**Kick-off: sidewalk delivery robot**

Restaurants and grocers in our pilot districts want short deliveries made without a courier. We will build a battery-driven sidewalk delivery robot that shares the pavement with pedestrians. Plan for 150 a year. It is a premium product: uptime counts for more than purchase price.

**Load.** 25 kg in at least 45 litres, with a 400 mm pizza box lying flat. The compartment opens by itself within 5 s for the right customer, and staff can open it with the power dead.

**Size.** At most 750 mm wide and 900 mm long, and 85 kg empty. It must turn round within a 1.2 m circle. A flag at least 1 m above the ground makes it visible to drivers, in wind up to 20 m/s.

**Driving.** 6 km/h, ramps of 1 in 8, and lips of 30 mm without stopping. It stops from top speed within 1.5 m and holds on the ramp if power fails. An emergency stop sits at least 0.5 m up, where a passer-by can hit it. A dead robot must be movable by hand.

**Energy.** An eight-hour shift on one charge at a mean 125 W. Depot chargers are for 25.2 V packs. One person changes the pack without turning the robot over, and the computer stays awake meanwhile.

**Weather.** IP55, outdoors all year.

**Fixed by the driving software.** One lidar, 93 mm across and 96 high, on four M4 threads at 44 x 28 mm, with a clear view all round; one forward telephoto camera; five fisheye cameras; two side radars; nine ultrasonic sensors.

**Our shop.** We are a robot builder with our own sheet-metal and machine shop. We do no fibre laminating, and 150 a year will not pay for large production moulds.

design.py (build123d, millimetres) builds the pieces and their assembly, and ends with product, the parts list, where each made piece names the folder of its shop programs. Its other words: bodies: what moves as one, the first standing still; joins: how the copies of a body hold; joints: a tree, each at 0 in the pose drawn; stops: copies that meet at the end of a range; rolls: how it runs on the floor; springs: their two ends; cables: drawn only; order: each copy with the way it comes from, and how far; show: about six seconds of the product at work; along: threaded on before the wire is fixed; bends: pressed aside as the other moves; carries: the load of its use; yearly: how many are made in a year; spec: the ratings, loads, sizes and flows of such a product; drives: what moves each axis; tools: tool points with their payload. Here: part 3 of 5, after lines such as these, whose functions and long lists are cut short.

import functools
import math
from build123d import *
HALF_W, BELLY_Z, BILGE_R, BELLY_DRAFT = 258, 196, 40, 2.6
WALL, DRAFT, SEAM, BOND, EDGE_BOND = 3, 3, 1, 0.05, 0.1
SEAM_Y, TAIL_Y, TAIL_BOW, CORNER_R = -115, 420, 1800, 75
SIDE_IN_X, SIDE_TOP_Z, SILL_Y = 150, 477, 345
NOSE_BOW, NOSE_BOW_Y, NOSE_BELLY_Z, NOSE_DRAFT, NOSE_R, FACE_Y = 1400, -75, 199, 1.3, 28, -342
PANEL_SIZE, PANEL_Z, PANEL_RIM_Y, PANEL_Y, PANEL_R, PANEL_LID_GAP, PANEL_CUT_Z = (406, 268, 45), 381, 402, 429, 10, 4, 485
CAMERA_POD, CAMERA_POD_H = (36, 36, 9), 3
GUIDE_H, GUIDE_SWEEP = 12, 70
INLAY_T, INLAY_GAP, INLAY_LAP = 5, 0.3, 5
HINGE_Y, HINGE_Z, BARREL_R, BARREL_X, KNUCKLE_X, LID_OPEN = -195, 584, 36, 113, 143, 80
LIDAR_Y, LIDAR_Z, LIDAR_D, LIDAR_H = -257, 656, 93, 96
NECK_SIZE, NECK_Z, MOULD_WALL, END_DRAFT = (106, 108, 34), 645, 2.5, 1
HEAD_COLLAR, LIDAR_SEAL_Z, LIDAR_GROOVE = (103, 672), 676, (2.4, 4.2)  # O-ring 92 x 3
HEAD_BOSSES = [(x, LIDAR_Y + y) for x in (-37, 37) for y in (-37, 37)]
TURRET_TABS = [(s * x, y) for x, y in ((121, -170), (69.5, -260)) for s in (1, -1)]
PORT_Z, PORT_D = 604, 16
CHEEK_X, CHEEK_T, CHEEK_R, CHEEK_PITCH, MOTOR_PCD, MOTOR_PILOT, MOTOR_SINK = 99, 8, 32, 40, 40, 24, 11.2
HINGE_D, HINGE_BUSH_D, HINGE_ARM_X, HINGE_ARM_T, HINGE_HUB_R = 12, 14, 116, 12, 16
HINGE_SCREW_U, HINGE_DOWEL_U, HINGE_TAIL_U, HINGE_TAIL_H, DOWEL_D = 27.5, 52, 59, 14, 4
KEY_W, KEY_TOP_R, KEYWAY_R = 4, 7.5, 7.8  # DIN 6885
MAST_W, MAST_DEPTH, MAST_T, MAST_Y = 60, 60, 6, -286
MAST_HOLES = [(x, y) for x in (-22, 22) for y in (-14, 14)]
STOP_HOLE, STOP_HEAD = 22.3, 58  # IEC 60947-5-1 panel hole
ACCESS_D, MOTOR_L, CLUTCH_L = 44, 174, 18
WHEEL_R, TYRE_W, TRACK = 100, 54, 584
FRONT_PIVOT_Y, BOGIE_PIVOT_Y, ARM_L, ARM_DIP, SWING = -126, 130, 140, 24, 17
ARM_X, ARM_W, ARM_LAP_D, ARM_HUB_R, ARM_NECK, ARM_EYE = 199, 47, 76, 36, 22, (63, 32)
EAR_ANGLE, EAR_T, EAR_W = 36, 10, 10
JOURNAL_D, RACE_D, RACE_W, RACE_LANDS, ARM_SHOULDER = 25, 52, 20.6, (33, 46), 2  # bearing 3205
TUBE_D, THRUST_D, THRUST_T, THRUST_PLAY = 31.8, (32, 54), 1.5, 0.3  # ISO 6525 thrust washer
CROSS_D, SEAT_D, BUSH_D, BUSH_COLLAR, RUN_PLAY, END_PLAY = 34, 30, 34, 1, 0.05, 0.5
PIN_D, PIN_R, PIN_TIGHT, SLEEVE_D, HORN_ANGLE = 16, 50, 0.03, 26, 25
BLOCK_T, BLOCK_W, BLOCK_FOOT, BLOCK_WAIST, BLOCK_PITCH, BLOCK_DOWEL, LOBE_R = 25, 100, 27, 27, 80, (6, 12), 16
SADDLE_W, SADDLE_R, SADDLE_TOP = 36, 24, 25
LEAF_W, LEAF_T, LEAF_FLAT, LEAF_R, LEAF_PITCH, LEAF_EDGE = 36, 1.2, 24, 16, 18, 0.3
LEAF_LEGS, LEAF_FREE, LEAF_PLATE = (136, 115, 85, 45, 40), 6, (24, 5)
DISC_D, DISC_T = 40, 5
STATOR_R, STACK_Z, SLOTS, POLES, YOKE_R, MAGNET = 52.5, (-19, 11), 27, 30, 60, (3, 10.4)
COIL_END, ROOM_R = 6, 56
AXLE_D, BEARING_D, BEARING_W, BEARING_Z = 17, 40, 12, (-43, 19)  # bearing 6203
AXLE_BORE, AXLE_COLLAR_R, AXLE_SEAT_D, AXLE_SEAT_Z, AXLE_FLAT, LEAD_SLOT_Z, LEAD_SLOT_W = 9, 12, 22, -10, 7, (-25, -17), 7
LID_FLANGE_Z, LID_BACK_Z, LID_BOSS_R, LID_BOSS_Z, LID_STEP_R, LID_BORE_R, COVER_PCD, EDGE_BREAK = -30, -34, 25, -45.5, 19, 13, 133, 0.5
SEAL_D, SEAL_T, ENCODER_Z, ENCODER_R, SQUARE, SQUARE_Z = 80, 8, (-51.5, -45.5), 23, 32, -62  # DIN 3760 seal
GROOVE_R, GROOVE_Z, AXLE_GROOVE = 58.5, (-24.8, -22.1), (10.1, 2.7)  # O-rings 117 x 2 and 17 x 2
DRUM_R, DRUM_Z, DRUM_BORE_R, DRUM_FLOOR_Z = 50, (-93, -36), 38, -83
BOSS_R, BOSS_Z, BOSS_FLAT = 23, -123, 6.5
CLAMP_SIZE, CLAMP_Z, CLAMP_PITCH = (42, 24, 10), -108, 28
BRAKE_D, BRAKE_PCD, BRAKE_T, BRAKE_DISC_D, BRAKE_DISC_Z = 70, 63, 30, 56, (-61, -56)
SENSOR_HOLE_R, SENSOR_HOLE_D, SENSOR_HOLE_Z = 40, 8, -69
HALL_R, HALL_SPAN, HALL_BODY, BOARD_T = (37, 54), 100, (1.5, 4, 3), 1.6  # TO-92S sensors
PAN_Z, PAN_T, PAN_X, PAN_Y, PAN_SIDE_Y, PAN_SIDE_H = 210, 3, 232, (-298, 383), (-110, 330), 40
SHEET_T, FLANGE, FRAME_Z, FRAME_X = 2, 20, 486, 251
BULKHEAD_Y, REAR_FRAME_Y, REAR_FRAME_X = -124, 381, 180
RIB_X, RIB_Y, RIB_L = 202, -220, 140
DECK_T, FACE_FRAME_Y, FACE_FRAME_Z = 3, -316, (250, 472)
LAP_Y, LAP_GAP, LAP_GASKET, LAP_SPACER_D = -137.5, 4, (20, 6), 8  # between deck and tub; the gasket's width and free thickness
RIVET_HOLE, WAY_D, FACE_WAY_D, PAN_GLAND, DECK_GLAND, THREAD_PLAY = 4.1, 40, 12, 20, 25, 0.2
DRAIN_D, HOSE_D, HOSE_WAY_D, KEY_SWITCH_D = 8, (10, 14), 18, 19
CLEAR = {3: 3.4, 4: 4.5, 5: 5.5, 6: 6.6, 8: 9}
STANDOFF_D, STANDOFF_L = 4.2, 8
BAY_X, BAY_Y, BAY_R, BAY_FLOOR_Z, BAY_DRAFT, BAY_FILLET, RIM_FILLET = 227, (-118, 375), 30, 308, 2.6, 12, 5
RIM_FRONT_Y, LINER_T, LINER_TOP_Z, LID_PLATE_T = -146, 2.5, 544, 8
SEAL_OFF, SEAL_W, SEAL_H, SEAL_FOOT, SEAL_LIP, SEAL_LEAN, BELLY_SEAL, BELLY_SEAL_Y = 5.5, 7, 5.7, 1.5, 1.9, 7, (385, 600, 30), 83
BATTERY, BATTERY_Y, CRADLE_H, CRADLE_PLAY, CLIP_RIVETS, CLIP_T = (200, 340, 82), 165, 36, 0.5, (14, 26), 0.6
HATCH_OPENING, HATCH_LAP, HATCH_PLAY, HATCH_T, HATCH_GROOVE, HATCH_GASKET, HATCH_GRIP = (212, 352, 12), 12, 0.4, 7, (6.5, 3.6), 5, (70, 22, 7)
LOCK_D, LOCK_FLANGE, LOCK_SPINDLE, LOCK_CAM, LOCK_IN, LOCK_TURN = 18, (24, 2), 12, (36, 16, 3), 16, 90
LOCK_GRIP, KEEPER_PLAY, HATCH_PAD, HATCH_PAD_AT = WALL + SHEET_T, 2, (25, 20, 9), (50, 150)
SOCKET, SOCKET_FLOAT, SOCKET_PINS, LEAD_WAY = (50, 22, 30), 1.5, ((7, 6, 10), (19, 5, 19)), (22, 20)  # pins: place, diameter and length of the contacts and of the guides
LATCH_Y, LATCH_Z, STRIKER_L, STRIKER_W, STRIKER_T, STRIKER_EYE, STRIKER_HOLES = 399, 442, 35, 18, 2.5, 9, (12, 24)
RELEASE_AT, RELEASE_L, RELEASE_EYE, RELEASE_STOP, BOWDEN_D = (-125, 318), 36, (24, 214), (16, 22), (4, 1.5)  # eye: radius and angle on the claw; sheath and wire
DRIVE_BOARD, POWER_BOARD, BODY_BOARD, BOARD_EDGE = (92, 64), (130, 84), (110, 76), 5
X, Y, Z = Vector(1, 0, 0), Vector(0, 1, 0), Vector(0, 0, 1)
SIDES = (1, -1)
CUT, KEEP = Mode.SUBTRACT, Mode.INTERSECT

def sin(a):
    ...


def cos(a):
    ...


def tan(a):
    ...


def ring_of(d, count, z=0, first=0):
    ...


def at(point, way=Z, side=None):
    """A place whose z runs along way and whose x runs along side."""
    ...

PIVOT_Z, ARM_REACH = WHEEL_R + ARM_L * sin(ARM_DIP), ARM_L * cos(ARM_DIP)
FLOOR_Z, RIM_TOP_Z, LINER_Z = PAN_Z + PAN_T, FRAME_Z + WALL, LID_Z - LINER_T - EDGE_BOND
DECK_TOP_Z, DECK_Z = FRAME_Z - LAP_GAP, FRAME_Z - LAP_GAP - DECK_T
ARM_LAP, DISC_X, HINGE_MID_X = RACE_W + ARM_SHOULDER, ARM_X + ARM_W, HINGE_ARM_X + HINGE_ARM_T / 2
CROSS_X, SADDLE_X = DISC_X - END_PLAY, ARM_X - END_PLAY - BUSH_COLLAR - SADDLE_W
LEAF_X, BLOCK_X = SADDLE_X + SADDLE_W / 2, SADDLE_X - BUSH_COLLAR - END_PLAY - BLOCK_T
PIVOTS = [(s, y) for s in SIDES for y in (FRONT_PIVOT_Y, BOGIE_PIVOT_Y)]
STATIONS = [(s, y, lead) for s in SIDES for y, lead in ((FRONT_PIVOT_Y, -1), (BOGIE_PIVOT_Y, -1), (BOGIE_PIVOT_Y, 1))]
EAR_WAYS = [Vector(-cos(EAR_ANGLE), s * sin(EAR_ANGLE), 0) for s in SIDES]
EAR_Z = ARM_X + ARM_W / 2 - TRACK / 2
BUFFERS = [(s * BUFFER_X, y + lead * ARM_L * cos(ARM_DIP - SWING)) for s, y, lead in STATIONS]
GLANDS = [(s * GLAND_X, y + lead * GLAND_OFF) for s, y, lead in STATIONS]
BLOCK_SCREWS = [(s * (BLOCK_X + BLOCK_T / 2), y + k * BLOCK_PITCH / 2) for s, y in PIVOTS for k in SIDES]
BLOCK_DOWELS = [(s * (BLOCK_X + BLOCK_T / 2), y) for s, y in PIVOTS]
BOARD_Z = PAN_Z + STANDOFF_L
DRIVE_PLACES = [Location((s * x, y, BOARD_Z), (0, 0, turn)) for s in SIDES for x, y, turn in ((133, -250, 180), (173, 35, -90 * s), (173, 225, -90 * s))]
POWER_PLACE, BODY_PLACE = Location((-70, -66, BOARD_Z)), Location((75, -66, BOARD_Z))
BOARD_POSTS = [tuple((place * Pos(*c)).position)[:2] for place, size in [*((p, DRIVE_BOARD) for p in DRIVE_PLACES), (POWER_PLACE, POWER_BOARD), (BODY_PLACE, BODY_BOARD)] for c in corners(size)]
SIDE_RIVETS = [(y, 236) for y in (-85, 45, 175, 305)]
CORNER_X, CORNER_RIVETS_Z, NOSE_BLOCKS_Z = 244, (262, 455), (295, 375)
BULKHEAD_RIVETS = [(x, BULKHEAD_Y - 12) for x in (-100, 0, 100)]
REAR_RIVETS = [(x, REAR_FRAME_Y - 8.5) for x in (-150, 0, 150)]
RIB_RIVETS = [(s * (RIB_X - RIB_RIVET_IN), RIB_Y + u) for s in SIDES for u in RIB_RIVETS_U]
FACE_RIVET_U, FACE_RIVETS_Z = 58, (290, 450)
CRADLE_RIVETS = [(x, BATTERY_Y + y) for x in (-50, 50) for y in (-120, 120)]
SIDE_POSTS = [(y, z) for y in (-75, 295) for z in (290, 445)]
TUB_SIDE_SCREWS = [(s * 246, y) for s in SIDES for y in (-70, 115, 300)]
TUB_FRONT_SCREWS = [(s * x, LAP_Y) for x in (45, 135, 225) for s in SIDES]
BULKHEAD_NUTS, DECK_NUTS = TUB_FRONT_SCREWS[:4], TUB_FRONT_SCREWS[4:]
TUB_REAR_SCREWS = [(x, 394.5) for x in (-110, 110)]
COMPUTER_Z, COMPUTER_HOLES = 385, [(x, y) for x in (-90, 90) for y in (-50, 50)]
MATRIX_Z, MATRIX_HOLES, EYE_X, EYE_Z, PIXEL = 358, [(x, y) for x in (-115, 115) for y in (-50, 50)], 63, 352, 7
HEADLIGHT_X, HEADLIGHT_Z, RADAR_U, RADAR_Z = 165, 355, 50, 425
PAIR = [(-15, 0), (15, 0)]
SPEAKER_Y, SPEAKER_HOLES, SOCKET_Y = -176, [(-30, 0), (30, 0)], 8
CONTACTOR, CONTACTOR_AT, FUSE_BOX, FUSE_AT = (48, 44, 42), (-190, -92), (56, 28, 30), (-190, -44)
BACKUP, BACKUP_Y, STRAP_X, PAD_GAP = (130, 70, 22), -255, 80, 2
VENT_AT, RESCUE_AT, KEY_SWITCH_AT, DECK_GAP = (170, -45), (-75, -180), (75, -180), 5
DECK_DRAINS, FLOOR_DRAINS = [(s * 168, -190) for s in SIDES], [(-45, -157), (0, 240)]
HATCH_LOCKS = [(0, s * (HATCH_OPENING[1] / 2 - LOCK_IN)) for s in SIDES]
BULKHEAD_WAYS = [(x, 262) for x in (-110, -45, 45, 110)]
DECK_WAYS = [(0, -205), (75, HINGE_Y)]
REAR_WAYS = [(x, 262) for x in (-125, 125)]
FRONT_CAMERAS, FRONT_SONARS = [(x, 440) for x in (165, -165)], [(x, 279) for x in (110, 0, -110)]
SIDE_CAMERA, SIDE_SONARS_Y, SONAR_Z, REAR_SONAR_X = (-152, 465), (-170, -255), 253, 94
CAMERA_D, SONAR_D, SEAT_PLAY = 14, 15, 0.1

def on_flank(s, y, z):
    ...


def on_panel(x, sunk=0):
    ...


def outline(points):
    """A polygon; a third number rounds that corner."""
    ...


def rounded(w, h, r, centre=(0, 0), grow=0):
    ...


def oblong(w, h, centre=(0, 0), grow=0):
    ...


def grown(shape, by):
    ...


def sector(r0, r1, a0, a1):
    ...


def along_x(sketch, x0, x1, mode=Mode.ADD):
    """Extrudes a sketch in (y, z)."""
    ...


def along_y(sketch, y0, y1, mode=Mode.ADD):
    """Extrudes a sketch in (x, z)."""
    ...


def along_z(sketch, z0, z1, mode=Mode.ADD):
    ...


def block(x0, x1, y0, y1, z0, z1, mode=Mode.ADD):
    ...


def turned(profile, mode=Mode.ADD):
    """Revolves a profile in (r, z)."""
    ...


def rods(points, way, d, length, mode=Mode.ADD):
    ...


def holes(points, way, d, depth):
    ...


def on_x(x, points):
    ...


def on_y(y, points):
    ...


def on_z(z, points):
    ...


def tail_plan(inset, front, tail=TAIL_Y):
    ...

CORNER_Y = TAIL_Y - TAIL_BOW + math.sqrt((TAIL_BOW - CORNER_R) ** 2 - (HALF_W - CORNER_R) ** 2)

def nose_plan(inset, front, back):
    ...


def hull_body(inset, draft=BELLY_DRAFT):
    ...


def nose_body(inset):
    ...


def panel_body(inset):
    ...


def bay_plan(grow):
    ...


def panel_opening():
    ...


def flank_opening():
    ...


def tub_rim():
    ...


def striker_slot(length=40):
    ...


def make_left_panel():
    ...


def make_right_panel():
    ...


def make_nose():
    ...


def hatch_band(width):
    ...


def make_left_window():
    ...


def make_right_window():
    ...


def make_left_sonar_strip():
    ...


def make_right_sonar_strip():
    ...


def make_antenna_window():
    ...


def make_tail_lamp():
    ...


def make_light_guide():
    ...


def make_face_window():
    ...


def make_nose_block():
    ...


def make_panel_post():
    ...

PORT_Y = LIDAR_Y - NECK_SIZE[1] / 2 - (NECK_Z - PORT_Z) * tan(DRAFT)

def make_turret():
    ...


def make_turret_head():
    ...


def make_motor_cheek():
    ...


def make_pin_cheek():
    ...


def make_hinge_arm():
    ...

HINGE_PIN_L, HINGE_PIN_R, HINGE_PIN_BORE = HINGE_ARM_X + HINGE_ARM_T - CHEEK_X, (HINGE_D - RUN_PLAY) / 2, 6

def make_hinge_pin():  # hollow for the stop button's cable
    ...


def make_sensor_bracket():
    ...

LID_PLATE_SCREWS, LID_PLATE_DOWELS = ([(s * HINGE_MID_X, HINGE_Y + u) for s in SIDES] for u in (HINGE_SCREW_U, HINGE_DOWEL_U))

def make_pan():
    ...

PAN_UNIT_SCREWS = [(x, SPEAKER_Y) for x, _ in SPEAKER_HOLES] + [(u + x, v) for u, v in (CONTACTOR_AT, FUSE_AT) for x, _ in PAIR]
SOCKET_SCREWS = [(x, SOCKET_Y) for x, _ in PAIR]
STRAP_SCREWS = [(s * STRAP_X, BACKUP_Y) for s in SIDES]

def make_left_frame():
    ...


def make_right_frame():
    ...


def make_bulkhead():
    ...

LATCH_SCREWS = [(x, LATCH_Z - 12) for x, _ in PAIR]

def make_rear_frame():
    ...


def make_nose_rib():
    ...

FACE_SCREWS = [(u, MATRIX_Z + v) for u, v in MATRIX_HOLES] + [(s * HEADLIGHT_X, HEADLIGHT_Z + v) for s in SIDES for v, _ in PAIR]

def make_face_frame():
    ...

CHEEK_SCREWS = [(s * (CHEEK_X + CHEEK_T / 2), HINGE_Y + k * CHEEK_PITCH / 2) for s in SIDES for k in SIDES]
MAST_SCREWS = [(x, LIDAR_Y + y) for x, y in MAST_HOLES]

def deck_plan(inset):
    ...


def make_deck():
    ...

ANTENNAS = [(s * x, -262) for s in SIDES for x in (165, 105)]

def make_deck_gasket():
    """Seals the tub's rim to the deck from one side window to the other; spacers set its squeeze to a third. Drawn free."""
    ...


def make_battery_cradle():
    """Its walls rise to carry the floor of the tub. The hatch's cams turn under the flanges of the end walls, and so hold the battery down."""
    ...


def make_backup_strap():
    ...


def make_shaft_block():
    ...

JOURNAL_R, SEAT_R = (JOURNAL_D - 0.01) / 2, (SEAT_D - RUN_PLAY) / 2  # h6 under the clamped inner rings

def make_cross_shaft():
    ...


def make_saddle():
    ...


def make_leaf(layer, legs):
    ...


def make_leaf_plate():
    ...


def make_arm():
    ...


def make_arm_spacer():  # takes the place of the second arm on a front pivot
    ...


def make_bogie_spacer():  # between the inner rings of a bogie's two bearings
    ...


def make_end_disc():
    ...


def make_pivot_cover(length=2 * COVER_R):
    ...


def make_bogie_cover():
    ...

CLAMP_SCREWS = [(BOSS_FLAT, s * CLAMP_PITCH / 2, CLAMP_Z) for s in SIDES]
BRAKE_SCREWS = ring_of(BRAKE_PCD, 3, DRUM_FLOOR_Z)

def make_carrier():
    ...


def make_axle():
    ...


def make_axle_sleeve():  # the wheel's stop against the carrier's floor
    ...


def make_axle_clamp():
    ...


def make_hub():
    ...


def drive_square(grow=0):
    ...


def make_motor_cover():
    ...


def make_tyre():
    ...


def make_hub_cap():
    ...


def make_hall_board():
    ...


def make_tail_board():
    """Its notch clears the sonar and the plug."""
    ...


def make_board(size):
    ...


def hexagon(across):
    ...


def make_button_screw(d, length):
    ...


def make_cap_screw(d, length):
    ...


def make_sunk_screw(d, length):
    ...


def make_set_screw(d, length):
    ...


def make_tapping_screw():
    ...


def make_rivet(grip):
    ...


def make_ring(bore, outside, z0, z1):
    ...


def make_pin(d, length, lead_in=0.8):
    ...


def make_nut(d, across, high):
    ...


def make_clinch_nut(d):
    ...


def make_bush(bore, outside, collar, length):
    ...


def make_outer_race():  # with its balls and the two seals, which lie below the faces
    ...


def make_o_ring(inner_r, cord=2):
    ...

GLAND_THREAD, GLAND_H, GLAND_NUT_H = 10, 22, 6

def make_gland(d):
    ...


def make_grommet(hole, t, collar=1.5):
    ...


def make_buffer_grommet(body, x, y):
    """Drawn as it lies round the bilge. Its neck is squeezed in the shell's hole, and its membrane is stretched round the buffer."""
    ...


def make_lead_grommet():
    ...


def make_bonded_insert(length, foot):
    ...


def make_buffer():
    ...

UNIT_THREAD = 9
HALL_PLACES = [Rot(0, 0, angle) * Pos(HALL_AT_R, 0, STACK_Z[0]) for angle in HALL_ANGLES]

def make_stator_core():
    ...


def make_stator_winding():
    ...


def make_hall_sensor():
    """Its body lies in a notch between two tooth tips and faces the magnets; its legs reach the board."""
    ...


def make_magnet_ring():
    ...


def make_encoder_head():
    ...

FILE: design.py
@functools.cache
def make_brake_magnet():
    """Magnet, springs, armature plate and end plate; its own three spacers set the air gap"""
    with BuildPart() as part:
        add(make_ring(2 * LID_BORE_R, BRAKE_D, DRUM_FLOOR_Z, DRUM_FLOOR_Z + BRAKE_T))
        holes([(0, 0, SQUARE_Z - 2)], Z, 2 * LID_STEP_R + 2, BRAKE_T)
        holes([(0, 0, BRAKE_DISC_Z[0])], Z, BRAKE_D + 1, BRAKE_DISC_Z[1] - BRAKE_DISC_Z[0])
        rods(BRAKE_SCREWS, Z, 5.5, BRAKE_T)
        holes(BRAKE_SCREWS, Z, CLEAR[3], BRAKE_T)
    return part.part


@functools.cache
def make_brake_disc():
    """It floats on the square of the motor cover; drawn released."""
    with BuildPart() as part:
        along_z(oblong(BRAKE_DISC_D, BRAKE_DISC_D) - drive_square(RUN_PLAY), BRAKE_DISC_Z[0] + 0.1, BRAKE_DISC_Z[1] - 0.1)
    return part.part


@functools.cache
def make_drum_seal():
    back, front = DRUM_Z[1] - SEAL_T, DRUM_Z[1]
    with BuildPart() as part:
        turned([(SEAL_D / 2, back), (SEAL_D / 2, front), (LID_BOSS_R + 1, front), (LID_BOSS_R, front - 3), (LID_BOSS_R, front - 4), (LID_BOSS_R + 1, back)])
    return part.part


@functools.cache
def make_case(w, h, deep, screws, r=4):
    """A sealed module that stands on z = 0, with M4 threads in its back."""
    with BuildPart() as part:
        along_z(rounded(w, h, r), 0, deep)
        if screws:
            holes(on_z(0, screws), Z, 4, UNIT_THREAD)
    return part.part


COMPUTER = (210, 130, 50)


def make_computer():
    with BuildPart() as part:
        add(make_case(*COMPUTER, tuple(COMPUTER_HOLES)))
        with Locations((0, 0, COMPUTER[2] + 10)), GridLocations(10, 0, 19, 1):
            Box(2.5, COMPUTER[1] - 10, 20)
    return part.part


def make_speaker():
    with BuildPart() as part:
        add(make_case(72, 14, 10, tuple(SPEAKER_HOLES), 6))
        turned([(0, 0), (25, 0), (25, 10), (15, 16), (15, 26), (0, 26)])
        turned([(0, 0), (21, 0), (6, 8), (0, 8)], CUT)
    return part.part


HEART_COLUMNS = [(-5, 3), (-4, 4), (-3, 5), (-2, 5), (-1, 4), (0, 3)]


@functools.cache
def make_eye():
    """The lit LEDs of the matrix, which come soldered on it, drawn as one piece of that unit"""
    with BuildPart() as part:
        for k, (low, high) in enumerate(HEART_COLUMNS):
            for s in SIDES:
                block((s * k - 0.5) * PIXEL, (s * k + 0.5) * PIXEL, low * PIXEL, high * PIXEL, 0, 1.2)
    return part.part


@functools.cache
def make_fisheye():
    with BuildPart() as part:
        turned([(0, -6), (CAMERA_D / 2, -6), (CAMERA_D / 2, 0), (5.5, 0), (3, 1.5, 4), (0, 1.5)])
        along_z(rounded(22, 22, 3), -22, -INLAY_T - 0.1)
    return part.part


@functools.cache
def make_sonar():
    with BuildPart() as part:
        turned([(0, -19), (9.5, -19), (9.5, -INLAY_T - 0.1), (SONAR_D / 2, -INLAY_T - 0.1), (SONAR_D / 2, 0, 0.5), (0, 0)])
    return part.part


def make_tele_camera():
    with BuildPart() as part:
        add(make_case(40, 26, 24, tuple(PAIR), 3))
        rods([(0, 0, 0)], -Z, PORT_D, 23)
    return part.part


LIDAR_WINDOW_Z = (28, 87)


def make_lidar_body():
    r = LIDAR_D / 2
    with BuildPart() as part:
        turned([(0, 0), (r, 0), (r, LIDAR_WINDOW_Z[0], 1), (8, LIDAR_WINDOW_Z[0]), (8, LIDAR_WINDOW_Z[1]), (r, LIDAR_WINDOW_Z[1]), (r, LIDAR_H, 3), (0, LIDAR_H)])
        holes(on_z(0, MAST_HOLES), Z, 4, UNIT_THREAD)
    return part.part


def make_lid_motor():
    with BuildPart() as part:
        turned([(0, -MOTOR_L), (21, -MOTOR_L), (21, 28 - MOTOR_L), (26, 28 - MOTOR_L), (26, -CLUTCH_L), (29, -CLUTCH_L), (29, 0), (MOTOR_PILOT / 2 - 0.03, 0), (MOTOR_PILOT / 2 - 0.03, 3), (HINGE_D / 2 + 0.03, 3), (HINGE_D / 2 + 0.03, -20), (0, -20)])
        holes(ring_of(MOTOR_PCD, 4, 0, 45), -Z, 5, 10)
    return part.part


def make_lid_motor_shaft():  # drawn in one with the key that it is sold with
    with BuildPart() as part:
        rods([(0, 0, -19.9)], Z, HINGE_D - 0.02, HINGE_PIN_L + 19.9)
        block(-KEY_TOP_R, 0, -KEY_W / 2, KEY_W / 2, HINGE_PIN_L - HINGE_ARM_T, HINGE_PIN_L)
    return part.part


LATCH_DEEP, CLAW_MID = 13.5, LATCH_Y - REAR_FRAME_Y - SHEET_T
EYE_U, EYE_V = RELEASE_EYE[0] * cos(RELEASE_EYE[1]), RELEASE_EYE[0] * sin(RELEASE_EYE[1])


def make_latch_case():
    """With the lug in which the sheath of the release cable ends."""
    with BuildPart() as part:
        along_z(rounded(44, 36, 3, (0, 4)), 0, LATCH_DEEP)
        block(EYE_U - 4, EYE_U + 4, *RELEASE_STOP, 0, CLAW_MID + 4)
        holes([(EYE_U, RELEASE_STOP[1], CLAW_MID)], -Y, BOWDEN_D[0] + 2 * SEAT_PLAY, 4)
        holes([(EYE_U, RELEASE_STOP[0], CLAW_MID)], Y, BOWDEN_D[1] + 0.5, 4)
        holes([(x, LATCH_Z - z, 0) for x, z in LATCH_SCREWS], Z, 4, UNIT_THREAD)
        holes([(0, 0, 4)], Z, 6.06, LATCH_DEEP)
    return part.part


def make_latch_claw():
    low = CLAW_MID - 1.5
    with BuildPart() as part:
        rods([(0, 0, 4.1)], Z, 6, low - 4)
        rods([(0, 0, low)], Z, 14, 3)
        along_z(sector(5, 28, 205, 245), low, low + 3)
        along_z(sector(23.2, 28, 240, 278), low, low + 3)
        along_z(outline([(r * cos(a), r * sin(a)) for r, a in ((23.2, 278), (26.5, 298), (28, 298), (28, 278))]), low, low + 3)
        holes([(EYE_U, EYE_V, low)], Z, 3, 3)
    return part.part


def make_battery_socket():
    """Its insert floats on the screwed base, and the two guide pins centre it before the contacts meet; drawn in one"""
    with BuildPart() as part:
        add(make_case(*SOCKET, tuple(PAIR), 2))
        for (x, d, length), taper in zip(SOCKET_PINS, (1, 2)):
            with Locations(*[(s * x, 0, SOCKET[2]) for s in SIDES]):
                Cylinder(d / 2, length - 2 * taper, align=(Align.CENTER, Align.CENTER, Align.MIN))
            with Locations(*[(s * x, 0, SOCKET[2] + length - taper) for s in SIDES]):
                Cone(d / 2, d / 2 - taper, 2 * taper)
    return part.part


def make_battery():
    w, l, h = BATTERY
    with BuildPart() as part:
        along_z(rounded(w, l, 10), 3, h)
        chamfer(part.edges().filter_by(Axis.Z, reverse=True), 2)
        for s in SIDES:
            block(s * 70, s * 90, 15 - l / 2, l / 2 - 15, 0, 3)
            block(s * (w / 2 - 3), s * w / 2, -5, 5, 0, CRADLE_H, CUT)
        along_z(rounded(110, 70, 10), h - 22, h, CUT)
        block(-56, 56, -9, 9, h - 6, h)
        along_z(rounded(*SOCKET[:2], 2, (0, SOCKET_Y - BATTERY_Y), SOCKET_FLOAT + 1), 0, SOCKET[2] + 0.3, CUT)
        for x, d, length in SOCKET_PINS:
            with Locations(*[at((s * x, SOCKET_Y - BATTERY_Y, SOCKET[2] + 0.3), -Z) for s in SIDES]):
                CounterSinkHole((d + SEAT_PLAY) / 2, d / 2 + 1, length + 1, 90)
    return part.part


@functools.cache
def make_battery_clip():
    top = BATTERY[2] + SHEET_T
    face = [(0, 8), (0, top - 6), (-5, top + 0.5), (0, top + 7)]
    with BuildPart() as part:
        along_y(outline(face + [(x + CLIP_T, z) for x, z in reversed(face)]), -15, 15)
        holes([(0, 0, z) for z in CLIP_RIVETS], X, RIVET_HOLE, CLIP_T)
    return part.part


def make_backup_battery():
    with BuildPart() as part:
        along_y(rounded(BACKUP[0], BACKUP[2], 4, (0, BACKUP[2] / 2)), -BACKUP[1] / 2, BACKUP[1] / 2)
    return part.part


def make_stop_body():
    with BuildPart() as part:
        turned([(0, -19), (11, -19), (11, 0), (19, 0), (17, 9), (9, 9), (9, 20), (0, 20)])
    return part.part


def make_stop_cap():
    with BuildPart() as part:
        turned([(9, 13), (STOP_HEAD / 2, 13, 3), (STOP_HEAD / 2, 27, 7), (12, 32, 30), (0, 32), (0, 20), (9, 20)])
    return part.part


def make_lid_seal():
    """A thin lip that the liner bends down from 7.5 high, with about 10 N all round; drawn as it lies, a few tenths into the liner."""
    with BuildPart() as part:
        for off, mode in ((SEAL_OFF + SEAL_LIP, Mode.ADD), (SEAL_OFF, CUT)):
            loft([Plane.XY.offset(SEAL_FOOT) * bay_plan(off), Plane.XY.offset(SEAL_H) * bay_plan(off + SEAL_LEAN)], ruled=True, mode=mode)
        along_z(bay_plan(SEAL_OFF + SEAL_W) - bay_plan(SEAL_OFF), 0, SEAL_FOOT)
    return part.part

def make_hatch_gasket():  # hollow, drawn solid and free
    with BuildPart() as part:
        along_z(hatch_band(HATCH_GASKET), HATCH_GROOVE[1] - HATCH_GASKET, HATCH_GROOVE[1])
    return part.part


@functools.cache
def make_hatch_pad():
    """The locked hatch squeezes the four pads from 12 to 8, and they press the battery down with 200 N; drawn nearly as they sit"""
    with BuildPart() as part:
        along_z(rounded(*HATCH_PAD[:2], 2), -WALL - HATCH_PAD[2], -WALL)
    return part.part


@functools.cache
def make_lock_case():
    bore, flange_z = LOCK_SPINDLE / 2 + 0.03, HATCH_T - LOCK_FLANGE[1]
    with BuildPart() as part:
        turned([(bore, -LOCK_GRIP), (LOCK_D / 2, -LOCK_GRIP), (LOCK_D / 2, flange_z), (LOCK_FLANGE[0] / 2, flange_z), (LOCK_FLANGE[0] / 2, HATCH_T), (bore + 2, HATCH_T), (bore + 2, flange_z), (bore, flange_z)])
    return part.part


@functools.cache
def make_lock_spindle():
    with BuildPart() as part:
        rods([(0, 0, -LOCK_GRIP)], Z, LOCK_SPINDLE, LOCK_GRIP + HATCH_T)
        rods([(0, 0, HATCH_T)], -Z, LOCK_SPINDLE + 4, LOCK_FLANGE[1] - RUN_PLAY)
        along_z(rounded(8, 8, 1), -LOCK_GRIP - LOCK_CAM[2], -LOCK_GRIP)
        along_z(hexagon(6), HATCH_T - 6, HATCH_T, CUT)
    return part.part


@functools.cache
def make_lock_cam():  # the screw that holds it on the spindle's square is left out
    long, wide, t = LOCK_CAM
    with BuildPart() as part:
        along_z(oblong(long, wide, ((long - wide) / 2, 0)) - rounded(8, 8, 1), -LOCK_GRIP - t, -LOCK_GRIP)
    return part.part


def make_access_plug():
    r = ACCESS_D / 2
    with BuildPart() as part:
        turned([(0, -2), (r + 4, -2, 1), (r + 4, 0), (r, 0), (r, LINER_T), (r + 1, LINER_T), (r, LINER_T + 2), (r - 2.5, LINER_T + 2), (r - 2.5, 0), (0, 0)])
    return part.part


@functools.cache
def make_drain_spout():
    r = HOSE_D[0] / 2
    with BuildPart() as part:
        turned([(DRAIN_D / 2, 0), (13, 0), (13, -2), (r + 0.2, -2), (r + 0.2, -20), (r - 0.4, -24), (DRAIN_D / 2, -24)])
    return part.part


@functools.cache
def make_floor_drain():  # its lips are drawn as a cone
    r = DRAIN_D / 2
    with BuildPart() as part:
        turned([(r - 1.5, PAN_T + 0.8), (r + 2.5, PAN_T + 0.8), (r + 2.5, PAN_T), (r, PAN_T), (r, 0), (r + 0.7, 0), (1, -10), (0, -10), (0, -9), (r - 1.5, 0)])
    return part.part


KEY_SWITCH_L = 30


def make_key_barrel(length):
    """The key switch, or the lock that pulls the latch's release cable; case and plug are drawn in one"""
    r = KEY_SWITCH_D / 2
    with BuildPart() as part:
        turned([(0, -6), (r + 3, -6, 2), (r + 3, 0), (r, 0), (r, 14), (r - 1, 14), (r - 1, length), (0, length)])
        block(-4, 4, -1, 1, -6, -2, CUT)
    return part.part


# The sponge seals of the hull are drawn partly or wholly squeezed; their free sizes stand in the list of pieces
CHIN_Y, SPONGE_BITE, WIPER_SLIT = -172, 0.9, 27


@functools.cache
def make_belly_seal(x0, y0, y1, height):
    with BuildPart() as part:
        along_z(rounded(*BELLY_SEAL, (0, BELLY_SEAL_Y)) - rounded(*BELLY_SEAL, (0, BELLY_SEAL_Y), -SEAL_W), -height, 0)
        block(x0, HALF_W, y0, y1, -height, 0, KEEP)
    return part.part


def make_deck_seal():
    with BuildPart() as part:
        along_z(deck_plan(0) - deck_plan(WALL + DECK_GAP), DECK_Z, DECK_TOP_Z)
        add(nose_body(WALL - SPONGE_BITE), mode=KEEP)
        along_x(grown(flank_opening(), INLAY_LAP), -HALF_W, HALF_W, CUT)
        along_z(deck_plan(INLAY_T - SPONGE_BITE) - deck_plan(WALL + DECK_GAP), DECK_Z, DECK_TOP_Z)
    return part.part


def make_rim_seal():
    with BuildPart() as part:
        along_z(tail_plan(WALL - SPONGE_BITE, SEAM_Y - SEAM), FRAME_Z, RIM_TOP_Z)
        along_z(nose_plan(INLAY_T - SPONGE_BITE, BULKHEAD_Y - 6, SEAM_Y), FRAME_Z, RIM_TOP_Z)
        along_z(tub_rim(), FRAME_Z, RIM_TOP_Z, CUT)
        along_z(striker_slot(WIPER_SLIT), FRAME_Z, RIM_TOP_Z, CUT)
    return part.part


def make_striker_wiper():  # its lips are drawn as the striker parts them
    with BuildPart() as part:
        along_z(rounded(30, 32, 4, (0, 1.5)), -1, 0)
        block(-STRIKER_T / 2, STRIKER_T / 2, -STRIKER_W / 2, STRIKER_W / 2, -1, 0, CUT)
        block(-BOND, BOND, 0, WIPER_SLIT - STRIKER_W / 2 - 2, -1, 0, CUT)
    return part.part


def make_panel_seal():
    with BuildPart() as part:
        block(-HALF_W, HALF_W, PANEL_RIM_Y, PANEL_Y, FRAME_Z, RIM_TOP_Z)
        add(panel_body(WALL), mode=KEEP)
        along_z(tail_plan(WALL, 0), FRAME_Z, RIM_TOP_Z, CUT)
    return part.part


def make_panel_tape():
    with BuildPart() as part:
        along_z(tail_plan(0.5, 0) - tail_plan(WALL, -1), BELLY_Z, SIDE_TOP_Z)
        along_y(panel_opening(), PANEL_RIM_Y, PANEL_Y, KEEP)
        guide_end = Pos(HALF_W - CORNER_R, CORNER_Y) * sector(CORNER_R - WALL, CORNER_R - 0.5, GUIDE_SWEEP, GUIDE_SWEEP + 10)
        for end in (guide_end, guide_end.mirror(Plane.YZ)):
            along_z(end, SIDE_TOP_Z, RIM_TOP_Z)
        add(panel_body(0), mode=CUT)
    return part.part


def bilge_band(start, wall, top, draft):
    """The section of a shell round the bilge, from the belly seal upward."""
    outer, inner = ([(0, BELLY_Z + i - SIDE_IN_X * tan(draft)), (wall - i, BELLY_Z + i + (wall - i - SIDE_IN_X) * tan(draft), BILGE_R - i), (wall - i, top)] for i in (0.5, WALL + 1.5))
    return outline(outer + inner[::-1]) & outline([(start, 0), (wall, 0), (wall, top), (start, top)])


@functools.cache
def make_flank_tape():
    with BuildPart() as part:
        along_y(bilge_band(BELLY_SEAL[0] / 2, HALF_W, FRAME_Z, BELLY_DRAFT), -SEAM / 2, SEAM / 2)
    return part.part


@functools.cache
def make_sill_tape():
    with BuildPart() as part:
        along_x(bilge_band(PAN_Y[1], TAIL_Y - SIDE_IN_X**2 / 2 / TAIL_BOW, PANEL_Z - PANEL_SIZE[1] / 2 - SEAM, 0), -SEAM / 2, SEAM / 2)
    return part.part


MOTOR_PLUG, SENSOR_PLUG, PLUG_Z = (12, 5.8), (8, 4.8), (3, 11, 25)  # thread and bore for the lead


@functools.cache
def make_wheel_socket(d, bore, seat):
    collar, thread, _ = PLUG_Z
    with BuildPart() as part:
        turned([(bore / 2, -8), (seat / 2 - BOND, -8), (seat / 2 - BOND, 0), (d / 2 + 1.5, 0), (d / 2 + 1.5, collar), (d / 2, collar), (d / 2, thread), (bore / 2, thread)])
    return part.part


@functools.cache
def make_wheel_plug(d, bore):
    collar, thread, end = PLUG_Z
    with BuildPart() as part:
        turned([(d / 2, collar), (d / 2 + 1.5, collar), (d / 2 + 1.5, end - 7), (bore / 2 + 1.5, end), (bore / 2, end), (bore / 2, thread + 2), (d / 2, thread + 2)])
    return part.part


def make_rescue_socket():
    with BuildPart() as part:
        turned([(0, -14), (7.5, -14, 1), (7.5, -3), (9, -3), (9, 0), (6, 0), (6, 10), (0, 10)])
    return part.part


def make_vent():
    with BuildPart() as part:
        turned([(0, -5), (8.5, -5, 2), (8.5, 0), (6, 0), (6, 10), (3, 10), (3, -2), (0, -2)])
    return part.part


# ---- Places of the running gear
def arm_way(lead):
    return Vector(0, lead * cos(ARM_DIP), -sin(ARM_DIP))


WHEELS = [at((s * TRACK / 2, y + lead * ARM_REACH, WHEEL_R), X * s, arm_way(lead)) for s, y, lead in STATIONS]
ARMS = [at((s * (ARM_X + ARM_W * (lead < 0)), y, PIVOT_Z), X * s * lead, arm_way(lead)) for s, y, lead in STATIONS]
FRONT_PACKS, BOGIE_PACKS = ([at((s * LEAF_X, y, PIVOT_Z + SADDLE_TOP), Z, -Y) for s in SIDES] for y in (FRONT_PIVOT_Y, BOGIE_PIVOT_Y))
PACKS = [FRONT_PACKS[0], BOGIE_PACKS[0], FRONT_PACKS[1], BOGIE_PACKS[1]]


def on_pivots(x, way=1, pivots=PIVOTS):
    return [at((s * x, y, PIVOT_Z), X * s * way, Y * s * way) for s, y in pivots]


def on_hinge(x, way=1):
    return at((x, HINGE_Y, HINGE_Z), X * way, Y * way)


def on_face(x, z):
    return at((x, FACE_Y + 1, z), -Y, X)


def on_face_frame(x, z):
    return at((x, FACE_FRAME_Y, z), -Y, X)


FISHEYES = [*(on_face(*p) for p in FRONT_CAMERAS), *(on_flank(s, *SIDE_CAMERA) for s in SIDES), on_panel(0, -CAMERA_POD_H)]
SONARS = [*(on_face(*p) for p in FRONT_SONARS), *(on_flank(s, y, SONAR_Z) for s in SIDES for y in SIDE_SONARS_Y), *(on_panel(s * REAR_SONAR_X) for s in SIDES)]
NOSE_SCREWS = [(s * CORNER_X, z) for s in SIDES for z in NOSE_BLOCKS_Z]
TUB_NUTS = on_z(FRAME_Z - SHEET_T, TUB_SIDE_SCREWS) + on_z(DECK_Z - SHEET_T, BULKHEAD_NUTS) + on_z(FRAME_Z - SHEET_T, TUB_REAR_SCREWS) + on_z(DECK_Z, DECK_NUTS)
CLIPS = [at((s * (BATTERY[0] / 2 + CRADLE_PLAY + SHEET_T), BATTERY_Y, FLOOR_Z), Z, X * s) for s in SIDES]
HERE, OVER = Location(), Rot(180, 0, 0)
MATRIX, LID_PLUG, LID_PLUG_AT = (256, 128, 14), (36, 10, 9), Vector(50, RIM_FRONT_Y + 7, LINER_Z + LINER_T)
NOSE_PLUG_PLACE = at((RIB_X - SHEET_T, RIB_Y + FACE_RIVET_U, 325), -X, Z)
LOCKS = [at((x, BATTERY_Y + y, BAY_FLOOR_Z), Z, Y * y) for x, y in HATCH_LOCKS]

if __name__ == "__main__":
    rib, shaft_block, cross_shaft, saddle, arm, leaf_plate = make_nose_rib(), make_shaft_block(), make_cross_shaft(), make_saddle(), make_arm(), make_leaf_plate()
    spacer, bogie_spacer, axle_sleeve, disc, pivot_cover, bogie_cover = make_arm_spacer(), make_bogie_spacer(), make_axle_sleeve(), make_end_disc(), make_pivot_cover(), make_bogie_cover()
    carrier, axle, clamp, hub, cover, tyre, cap, hall = make_carrier(), make_axle(), make_axle_clamp(), make_hub(), make_motor_cover(), make_tyre(), make_hub_cap(), make_hall_board()
    front_leaves, bogie_leaves = ([make_leaf(layer, legs) for layer in range(len(LEAF_LEGS))] for legs in (1, 2))
    drive_board, tail_board = make_board(DRIVE_BOARD), make_tail_board()
    hinge_arm, nose_block, panel_post, guide, tail_lamp = make_hinge_arm(), make_nose_block(), make_panel_post(), make_light_guide(), make_tail_lamp()
    assembly = Compound(children=[
        HERE * make_pan(),  # Pan-1
        HERE * make_left_frame(),  # Left frame-1
        HERE * make_right_frame(),  # Right frame-1
        HERE * make_bulkhead(),  # Bulkhead-1
        HERE * make_rear_frame(),  # Rear frame-1
        *[at((s * RIB_X, RIB_Y, 0), Z, X * s) * rib for s in SIDES],  # Nose rib
        HERE * make_face_frame(),  # Face frame-1
        HERE * make_deck(),  # Deck-1
        HERE * make_deck_seal(),  # Deck seal-1
        Pos(0, 0, DECK_TOP_Z) * make_deck_gasket(),  # Deck gasket-1
        *[Pos(p) * make_ring(CLEAR[4], LAP_SPACER_D, 0, LAP_GAP) for p in on_z(DECK_TOP_Z, TUB_FRONT_SCREWS)],  # Gasket spacer
        Pos(0, BATTERY_Y, FLOOR_Z) * make_battery_cradle(),  # Battery cradle-1
        *[at(p, X * s) * make_rivet(5) for s in SIDES for p in on_x(s * (PAN_X + SHEET_T), SIDE_RIVETS)],  # Side rivet
        *[Pos(p) * make_rivet(5) for p in on_z(FLOOR_Z + SHEET_T, BULKHEAD_RIVETS + REAR_RIVETS + RIB_RIVETS + CRADLE_RIVETS)],  # Floor rivet
        *[Pos(p) * make_rivet(5) for p in on_z(DECK_TOP_Z, RIB_RIVETS)],  # Deck rivet
        *[at((s * CORNER_X, BULKHEAD_Y + SHEET_T, z), Y) * make_rivet(4) for s in SIDES for z in CORNER_RIVETS_Z],  # Corner rivet
        *[at((s * (RIB_X + SHEET_T), RIB_Y - FACE_RIVET_U, z), X * s) * make_rivet(4) for s in SIDES for z in FACE_RIVETS_Z],  # Face rivet
        *[Pos(p) * make_clinch_nut(6) for p in on_z(FLOOR_Z, BUFFERS)],  # Buffer nut
        *[Pos(p) * make_buffer() for p in on_z(PAN_Z, BUFFERS)],  # Buffer
        *[at(p, -Z) * make_gland(PAN_GLAND) for p in on_z(PAN_Z, GLANDS)],  # Gland
        *[Pos(p) * make_nut(PAN_GLAND, PAN_GLAND + 6, GLAND_NUT_H) for p in on_z(FLOOR_Z, GLANDS)],  # Gland nut
        Pos(*VENT_AT, PAN_Z) * make_vent(),  # Vent-1
        Pos(*RESCUE_AT, PAN_Z) * make_rescue_socket(),  # Rescue socket-1
        *[Pos(p) * make_nut(12, 18, 6) for p in on_z(FLOOR_Z, (VENT_AT, RESCUE_AT))],  # Floor nut
        Pos(*KEY_SWITCH_AT, PAN_Z) * make_key_barrel(KEY_SWITCH_L),  # Key switch-1
        Pos(*RELEASE_AT, PAN_Z) * make_key_barrel(RELEASE_L),  # Release lock-1
        *[Pos(p) * make_nut(KEY_SWITCH_D, 22, 3) for p in on_z(FLOOR_Z, (KEY_SWITCH_AT, RELEASE_AT))],  # Switch nut
        *[Pos(p) * make_floor_drain() for p in on_z(PAN_Z, FLOOR_DRAINS)],  # Floor drain
        *[Pos(p) * make_drain_spout() for p in on_z(DECK_Z, DECK_DRAINS)],  # Drain spout
        *[Pos(p) * make_ring(*HOSE_D, PAN_Z - 5, DECK_Z - 3) for p in on_z(0, DECK_DRAINS)],  # Drain hose
        *[Pos(p) * make_grommet(HOSE_WAY_D, PAN_T) for p in on_z(PAN_Z, DECK_DRAINS)],  # Hose grommet
        at((0, BATTERY_Y - BATTERY[1] / 2 - CRADLE_PLAY, FLOOR_Z + LEAD_WAY[1]), -Y) * make_grommet(LEAD_WAY[0], SHEET_T),  # Cradle grommet-1
        *[at(p, -Y) * make_grommet(WAY_D, SHEET_T) for p in on_y(BULKHEAD_Y, BULKHEAD_WAYS) + on_y(REAR_FRAME_Y + SHEET_T, REAR_WAYS)],  # Frame grommet
        *[Pos(p) * make_gland(DECK_GLAND) for p in on_z(DECK_TOP_Z, DECK_WAYS)],  # Deck gland
        *[at(p, -Z) * make_nut(DECK_GLAND, DECK_GLAND + 6, GLAND_NUT_H) for p in on_z(DECK_Z, DECK_WAYS)],  # Deck nut
        NOSE_PLUG_PLACE * make_case(*LID_PLUG, (), 2),  # Nose plug-1
        Pos(0, 0, PAN_Z) * make_belly_seal(-HALF_W, SEAM_Y, TAIL_Y, 11.3),  # Belly seal-1
        *[Pos(x, 0, PAN_Z) * make_belly_seal(0, CHIN_Y, SEAM_Y, 8.5) for x in (0, SEAL_W - BELLY_SEAL[0])],  # Jaw seal
        Pos(0, 0, PAN_Z) * make_belly_seal(-HALF_W, FACE_Y, CHIN_Y, 7.8),  # Nose seal-1
        *[place * shaft_block for place in on_pivots(BLOCK_X)],  # Shaft block
        *[Pos(p) * make_button_screw(8, 20) for p in on_z(FLOOR_Z, BLOCK_SCREWS)],  # Block screw
        *[place * at((SEAT_R + 12, 0, BLOCK_T / 2), X) * make_set_screw(8, 12) for place in on_pivots(BLOCK_X)],  # Block set screw
        *[at(p, -Z) * make_pin(*BLOCK_DOWEL) for p in on_z(FLOOR_Z, BLOCK_DOWELS)],  # Block dowel
        *[at((0, y, PIVOT_Z), X) * cross_shaft for y in (FRONT_PIVOT_Y, BOGIE_PIVOT_Y)],  # Cross shaft
        *[place * saddle for place in on_pivots(SADDLE_X + SADDLE_W, -1)],  # Saddle
        *[place * make_bush(SEAT_D, BUSH_D, 42, 12) for pivot in PIVOTS for place in on_pivots(SADDLE_X, 1, [pivot]) + on_pivots(SADDLE_X + SADDLE_W, -1, [pivot])],  # Saddle bush
        *[place * Pos(0, -PIN_R) * make_pin(PIN_D, 100) for place in on_pivots(DISC_X - 1, -1, PIVOTS[::2])],  # Front stop pin
        *[place * Pos(0, -PIN_R) * make_pin(PIN_D, 80) for place in on_pivots(DISC_X - 1, -1, PIVOTS[1::2])],  # Bogie stop pin
        *[place * Pos(0, -PIN_R) * make_ring(PIN_D - 0.5, SLEEVE_D, 0, 45) for place in on_pivots(ARM_X)],  # Stop sleeve
        *[place * front_leaves[0] for place in FRONT_PACKS],  # Front main leaf
        *[place * front_leaves[1] for place in FRONT_PACKS],  # Front second leaf
        *[place * front_leaves[2] for place in FRONT_PACKS],  # Front third leaf
        *[place * front_leaves[3] for place in FRONT_PACKS],  # Front fourth leaf
        *[place * front_leaves[4] for place in FRONT_PACKS],  # Front fifth leaf
        *[place * bogie_leaves[0] for place in BOGIE_PACKS],  # Bogie main leaf
        *[place * bogie_leaves[1] for place in BOGIE_PACKS],  # Bogie second leaf
        *[place * bogie_leaves[2] for place in BOGIE_PACKS],  # Bogie third leaf
        *[place * bogie_leaves[3] for place in BOGIE_PACKS],  # Bogie fourth leaf
        *[place * bogie_leaves[4] for place in BOGIE_PACKS],  # Bogie fifth leaf
        *[place * Pos(0, 0, len(LEAF_LEGS) * LEAF_T) * leaf_plate for place in PACKS],  # Spring clamp
        *[place * Pos(0, s * LEAF_PITCH / 2, len(LEAF_LEGS) * LEAF_T + LEAF_PLATE[1]) * make_button_screw(5, 18) for place in PACKS for s in SIDES],  # Saddle screw
        *[place * spacer for place in on_pivots(ARM_X, 1, PIVOTS[::2])],  # Arm spacer
        *[place * bogie_spacer for place in on_pivots(ARM_X + RACE_W, 1, PIVOTS[1::2])],  # Bogie spacer
        *[place * make_ring(*THRUST_D, 0, THRUST_T) for place in on_pivots(ARM_X + ARM_LAP + THRUST_PLAY / 2)],  # Thrust washer
        *[place * arm for place in ARMS],  # Arm
        *[place * make_ring(JOURNAL_D, RACE_LANDS[0], 0, RACE_W) for place in ARMS],  # Pivot inner ring
        *[place * make_outer_race() for place in ARMS],  # Pivot outer ring
        *[place * disc for place in on_pivots(DISC_X)],  # End disc
        *[place * make_sunk_screw(6, 20) for place in on_pivots(DISC_X + DISC_T)],  # End screw
        *[place * pivot_cover for place in on_pivots(DISC_X, 1, PIVOTS[::2])],  # Pivot cover
        *[place * bogie_cover for place in on_pivots(DISC_X, 1, PIVOTS[1::2])],  # Bogie cover
        *[place * carrier for place in WHEELS],  # Carrier
        *[place * at(way * (DRUM_R + EAR_T) + Z * EAR_Z, way) * make_cap_screw(8, 20) for place in WHEELS for way in EAR_WAYS],  # Arm screw
        *[place * axle for place in WHEELS],  # Axle
        *[place * make_lead_grommet() for place in WHEELS],  # Lead grommet
        *[place * axle_sleeve for place in WHEELS],  # Axle sleeve
        *[place * Pos(0, 0, DRUM_FLOOR_Z - AXLE_GROOVE[1] / 2) * make_o_ring(AXLE_D / 2) for place in WHEELS],  # Axle seal
        *[place * at((0, 0, BOSS_Z), -Z) * make_wheel_socket(*MOTOR_PLUG, AXLE_BORE) for place in WHEELS],  # Motor socket
        *[place * at((0, 0, BOSS_Z), -Z) * make_wheel_plug(*MOTOR_PLUG) for place in WHEELS],  # Motor plug
        *[place * at((-SENSOR_HOLE_R, 0, DRUM_Z[0]), -Z) * make_wheel_socket(*SENSOR_PLUG, SENSOR_HOLE_D) for place in WHEELS],  # Sensor socket
        *[place * at((-SENSOR_HOLE_R, 0, DRUM_Z[0]), -Z) * make_wheel_plug(*SENSOR_PLUG) for place in WHEELS],  # Sensor plug
        *[place * at((AXLE_FLAT, 0, CLAMP_Z), X, Y) * clamp for place in WHEELS],  # Axle clamp
        *[place * at((AXLE_FLAT + CLAMP_SIZE[2], y, z), X) * make_cap_screw(6, 20) for place in WHEELS for _, y, z in CLAMP_SCREWS],  # Clamp screw
        *[place * make_stator_core() for place in WHEELS],  # Stator core
        *[place * make_stator_winding() for place in WHEELS],  # Stator winding
        *[place * Pos(0, 0, STACK_Z[0] - COIL_END) * OVER * hall for place in WHEELS],  # Hall board
        *[place * notch * make_hall_sensor() for place in WHEELS for notch in HALL_PLACES],  # Hall sensor
        *[place * Pos(0, 0, z) * make_ring(AXLE_D, 24.4, 0, BEARING_W) for place in WHEELS for z in BEARING_Z],  # Bearing inner ring
        *[place * Pos(0, 0, z) * make_ring(24.8, BEARING_D, 0, BEARING_W) for place in WHEELS for z in BEARING_Z],  # Bearing outer ring
        *[place * hub for place in WHEELS],  # Hub
        *[place * make_magnet_ring() for place in WHEELS],  # Magnet ring
        *[place * cover for place in WHEELS],  # Motor cover
        *[place * Pos(0, 0, sum(GROOVE_Z) / 2) * make_o_ring(GROOVE_R) for place in WHEELS],  # Cover seal
        *[place * make_drum_seal() for place in WHEELS],  # Shaft seal
        *[place * at(p, -Z) * make_button_screw(4, 12) for place in WHEELS for p in ring_of(COVER_PCD, 6, LID_FLANGE_Z)],  # Cover screw
        *[place * tyre for place in WHEELS],  # Tyre
        *[place * cap for place in WHEELS],  # Hub cap
        *[place * make_ring(2 * LID_STEP_R + 0.06, 2 * ENCODER_R, *ENCODER_Z) for place in WHEELS],  # Encoder ring
        *[place * make_encoder_head() for place in WHEELS],  # Encoder head
        *[place * make_brake_magnet() for place in WHEELS],  # Brake magnet
        *[place * make_brake_disc() for place in WHEELS],  # Brake disc
        *[place * Pos(p) * make_cap_screw(3, 35) for place in WHEELS for p in on_z(DRUM_FLOOR_Z + BRAKE_T, BRAKE_SCREWS)],  # Brake screw
        *[Pos(p) * make_ring(3, STANDOFF_D, 0, STANDOFF_L) for p in on_z(PAN_Z, BOARD_POSTS)],  # Standoff
        *[place * drive_board for place in DRIVE_PLACES],  # Drive board
        POWER_PLACE * make_board(POWER_BOARD),  # Power board-1
        BODY_PLACE * make_board(BODY_BOARD),  # Body board-1
        *[Pos(p) * make_button_screw(3, 6) for p in on_z(BOARD_Z + BOARD_T, BOARD_POSTS)],  # Board screw
        Pos(0, SPEAKER_Y, FLOOR_Z) * make_speaker(),  # Speaker-1
        Pos(*CONTACTOR_AT, FLOOR_Z) * make_case(*CONTACTOR, tuple(PAIR)),  # Contactor-1
        Pos(*FUSE_AT, FLOOR_Z) * make_case(*FUSE_BOX, tuple(PAIR)),  # Main fuse-1
        *[at(p, -Z) * make_button_screw(4, 10) for p in on_z(PAN_Z, PAN_UNIT_SCREWS)],  # Floor screw
        Pos(0, SOCKET_Y, FLOOR_Z + SHEET_T) * make_battery_socket(),  # Battery socket-1
        *[at(p, -Z) * make_button_screw(4, 12) for p in on_z(PAN_Z, SOCKET_SCREWS)],  # Socket screw
        Pos(0, BATTERY_Y, FLOOR_Z + SHEET_T) * make_battery(),  # Battery-1
        *[place * make_battery_clip() for place in CLIPS],  # Battery clip
        *[place * at((CLIP_T, 0, z), X) * make_rivet(SHEET_T + CLIP_T) for place in CLIPS for z in CLIP_RIVETS],  # Clip rivet
        Pos(0, BACKUP_Y, FLOOR_Z) * make_backup_battery(),  # Backup battery-1
        Pos(0, BACKUP_Y, FLOOR_Z) * make_backup_strap(),  # Backup strap-1
        at((0, BACKUP_Y, FLOOR_Z + BACKUP[2] + PAD_GAP), -Z, X) * make_case(100, 24, 3, (), 2),  # Strap pad-1
        *[at(p, -Z) * make_clinch_nut(4) for p in on_z(PAN_Z, STRAP_SCREWS)],  # Strap nut
        *[Pos(p) * make_button_screw(4, 8) for p in on_z(FLOOR_Z + SHEET_T, STRAP_SCREWS)],  # Strap screw
        at((0, BULKHEAD_Y - SHEET_T, COMPUTER_Z), -Y, X) * make_computer(),  # Computer-1
        *[at((u, BULKHEAD_Y, COMPUTER_Z + v), Y) * make_button_screw(4, 10) for u, v in COMPUTER_HOLES],  # Computer screw
        on_face_frame(0, MATRIX_Z) * make_case(*MATRIX, tuple(MATRIX_HOLES), 1),  # LED matrix-1
        *[on_face_frame(s * EYE_X, EYE_Z) * Pos(0, 0, MATRIX[2]) * make_eye() for s in SIDES],  # Eye
        *[on_face_frame(s * HEADLIGHT_X, HEADLIGHT_Z) * Rot(0, 0, 90) * make_case(90, 22, 17, tuple(PAIR), 8) for s in SIDES],  # Headlight
        *[at(p, Y) * make_button_screw(4, 8) for p in on_y(FACE_FRAME_Y + SHEET_T, FACE_SCREWS)],  # Face screw
        *[at((s * RIB_X, RIB_Y + RADAR_U, RADAR_Z), X * s, Z) * make_case(50, 44, 20, tuple(PAIR)) for s in SIDES],  # Radar
        *[at((s * (RIB_X - SHEET_T), RIB_Y + RADAR_U, RADAR_Z + v), X * -s) * make_button_screw(4, 8) for s in SIDES for v, _ in PAIR],  # Radar screw
        *[Pos(p) * make_pin(44, 14, 3) for p in on_z(DECK_TOP_Z, ANTENNAS)],  # Antenna
        HERE * make_sensor_bracket(),  # Sensor bracket-1
        *[at(p, -Z) * make_button_screw(4, 10) for p in on_z(DECK_Z, MAST_SCREWS)],  # Bracket screw
        Pos(0, LIDAR_Y, LIDAR_Z) * make_lidar_body(),  # Lidar body-1
        Pos(0, LIDAR_Y, LIDAR_Z) * make_ring(82, 88, *LIDAR_WINDOW_Z),  # Lidar window-1

        Pos(0, LIDAR_Y, LIDAR_Z) * make_ring(16.06, 76, LIDAR_WINDOW_Z[0] + 0.2, LIDAR_WINDOW_Z[1] - 0.2),  # Lidar rotor-1
        *[at(p, -Z) * make_button_screw(4, 12) for p in on_z(LIDAR_Z - MAST_T, MAST_SCREWS)],  # Lidar screw
        at((0, MAST_Y + MAST_T, PORT_Z), Y, X) * make_tele_camera(),  # Tele camera-1
        *[at((x, MAST_Y, PORT_Z), -Y) * make_button_screw(4, 12) for x, _ in PAIR],  # Camera screw
        on_hinge(-CHEEK_X, -1) * make_motor_cheek(),  # Motor cheek-1
        on_hinge(CHEEK_X) * make_pin_cheek(),  # Pin cheek-1
        *[at(p, -Z) * make_button_screw(4, 12) for p in on_z(DECK_Z, CHEEK_SCREWS)],  # Cheek screw
        on_hinge(-CHEEK_X, -1) * make_lid_motor(),  # Lid motor-1
        on_hinge(-CHEEK_X, -1) * make_lid_motor_shaft(),  # Lid motor shaft-1
        *[on_hinge(-CHEEK_X, -1) * Pos(p) * make_sunk_screw(5, 16) for p in ring_of(MOTOR_PCD, 4, CHEEK_T, 45)],  # Motor screw
        on_hinge(CHEEK_X) * make_bush(HINGE_D, HINGE_BUSH_D, 20, 9),  # Hinge bush-1
        on_hinge(CHEEK_X) * make_hinge_pin(),  # Hinge pin-1
        *[on_hinge(s * HINGE_MID_X - HINGE_ARM_T / 2) * hinge_arm for s in SIDES],  # Hinge arm
        *[Pos(s * HINGE_MID_X, HINGE_Y, HINGE_Z + HINGE_PIN_R + 10) * make_set_screw(6, 10) for s in SIDES],  # Hinge set screw
        *[Pos(p) * make_pin(DOWEL_D, 16) for p in on_z(LINER_TOP_Z - 11, LID_PLATE_DOWELS)],  # Lid dowel
        HERE * make_turret(),  # Turret-1
        HERE * make_turret_head(),  # Turret head-1
        Pos(0, LIDAR_Y, LIDAR_SEAL_Z) * make_o_ring((LIDAR_D - 1) / 2, 3),  # Lidar seal-1
        *[at(p, -Z) * make_tapping_screw() for p in on_z(NECK_Z - MOULD_WALL, HEAD_BOSSES)],  # Head screw
        at((0, PORT_Y, PORT_Z), Y) * make_pin(PORT_D - SEAT_PLAY, 2, 0.2),  # Port glass-1
        *[at(p, -Z) * make_clinch_nut(4) for p in on_z(DECK_Z, TURRET_TABS)],  # Turret nut
        *[Pos(p) * make_button_screw(4, 8) for p in on_z(DECK_TOP_Z + MOULD_WALL, TURRET_TABS)],  # Turret screw
        HERE * make_nose(),  # Nose-1
        Pos(*BUFFERS[0]) * make_buffer_grommet(nose_body, *BUFFERS[0]),  # Left nose grommet-1
        Pos(*BUFFERS[3]) * make_buffer_grommet(nose_body, *BUFFERS[3]),  # Right nose grommet-1
        *[at((0, 0, z), Z * s, X * s) * nose_block for s in SIDES for z in NOSE_BLOCKS_Z],  # Nose block
        *[at(p, Y) * make_ring(5, 6, -8, 0) for p in on_y(BULKHEAD_Y - SHEET_T, NOSE_SCREWS)],  # Nose insert
        *[at(p, Y) * make_button_screw(5, 12) for p in on_y(BULKHEAD_Y + SHEET_T, NOSE_SCREWS)],  # Nose screw
        at((0, FACE_Y + 2 * WALL + BOND, 0), -Y, X) * make_face_window(),  # Face window-1
        HERE * make_left_window(),  # Left window-1
        HERE * make_right_window(),  # Right window-1
        HERE * make_left_sonar_strip(),  # Left sonar strip-1
        HERE * make_right_sonar_strip(),  # Right sonar strip-1
        HERE * make_antenna_window(),  # Antenna window-1
        *[place * make_fisheye() for place in FISHEYES],  # Fisheye camera
        *[place * make_sonar() for place in SONARS],  # Sonar
        HERE * make_left_panel(),  # Left panel-1
        HERE * make_right_panel(),  # Right panel-1
        *[at((x, y, 0), Z, X * x) * make_buffer_grommet(hull_body, *BUFFERS[1]) for x, y in BUFFERS if y > SEAM_Y],  # Side grommet
        *[at((0, SEAM_Y - SEAM / 2, 0), Z, X * s) * make_flank_tape() for s in SIDES],  # Flank tape
        *[at(p, X * s) * make_bonded_insert(HALF_W - WALL - PAN_X - SHEET_T, 32) for s in SIDES for p in on_x(s * (PAN_X + SHEET_T), SIDE_POSTS)],  # Side insert
        *[at(p, X * -s) * make_button_screw(5, 10) for s in SIDES for p in on_x(s * PAN_X, SIDE_POSTS)],  # Side screw
        *[at((s * (HALF_W - CORNER_R), CORNER_Y, SIDE_TOP_Z + EDGE_BOND + GUIDE_H / 2), Z * s, X * s) * guide for s in SIDES],  # Light guide
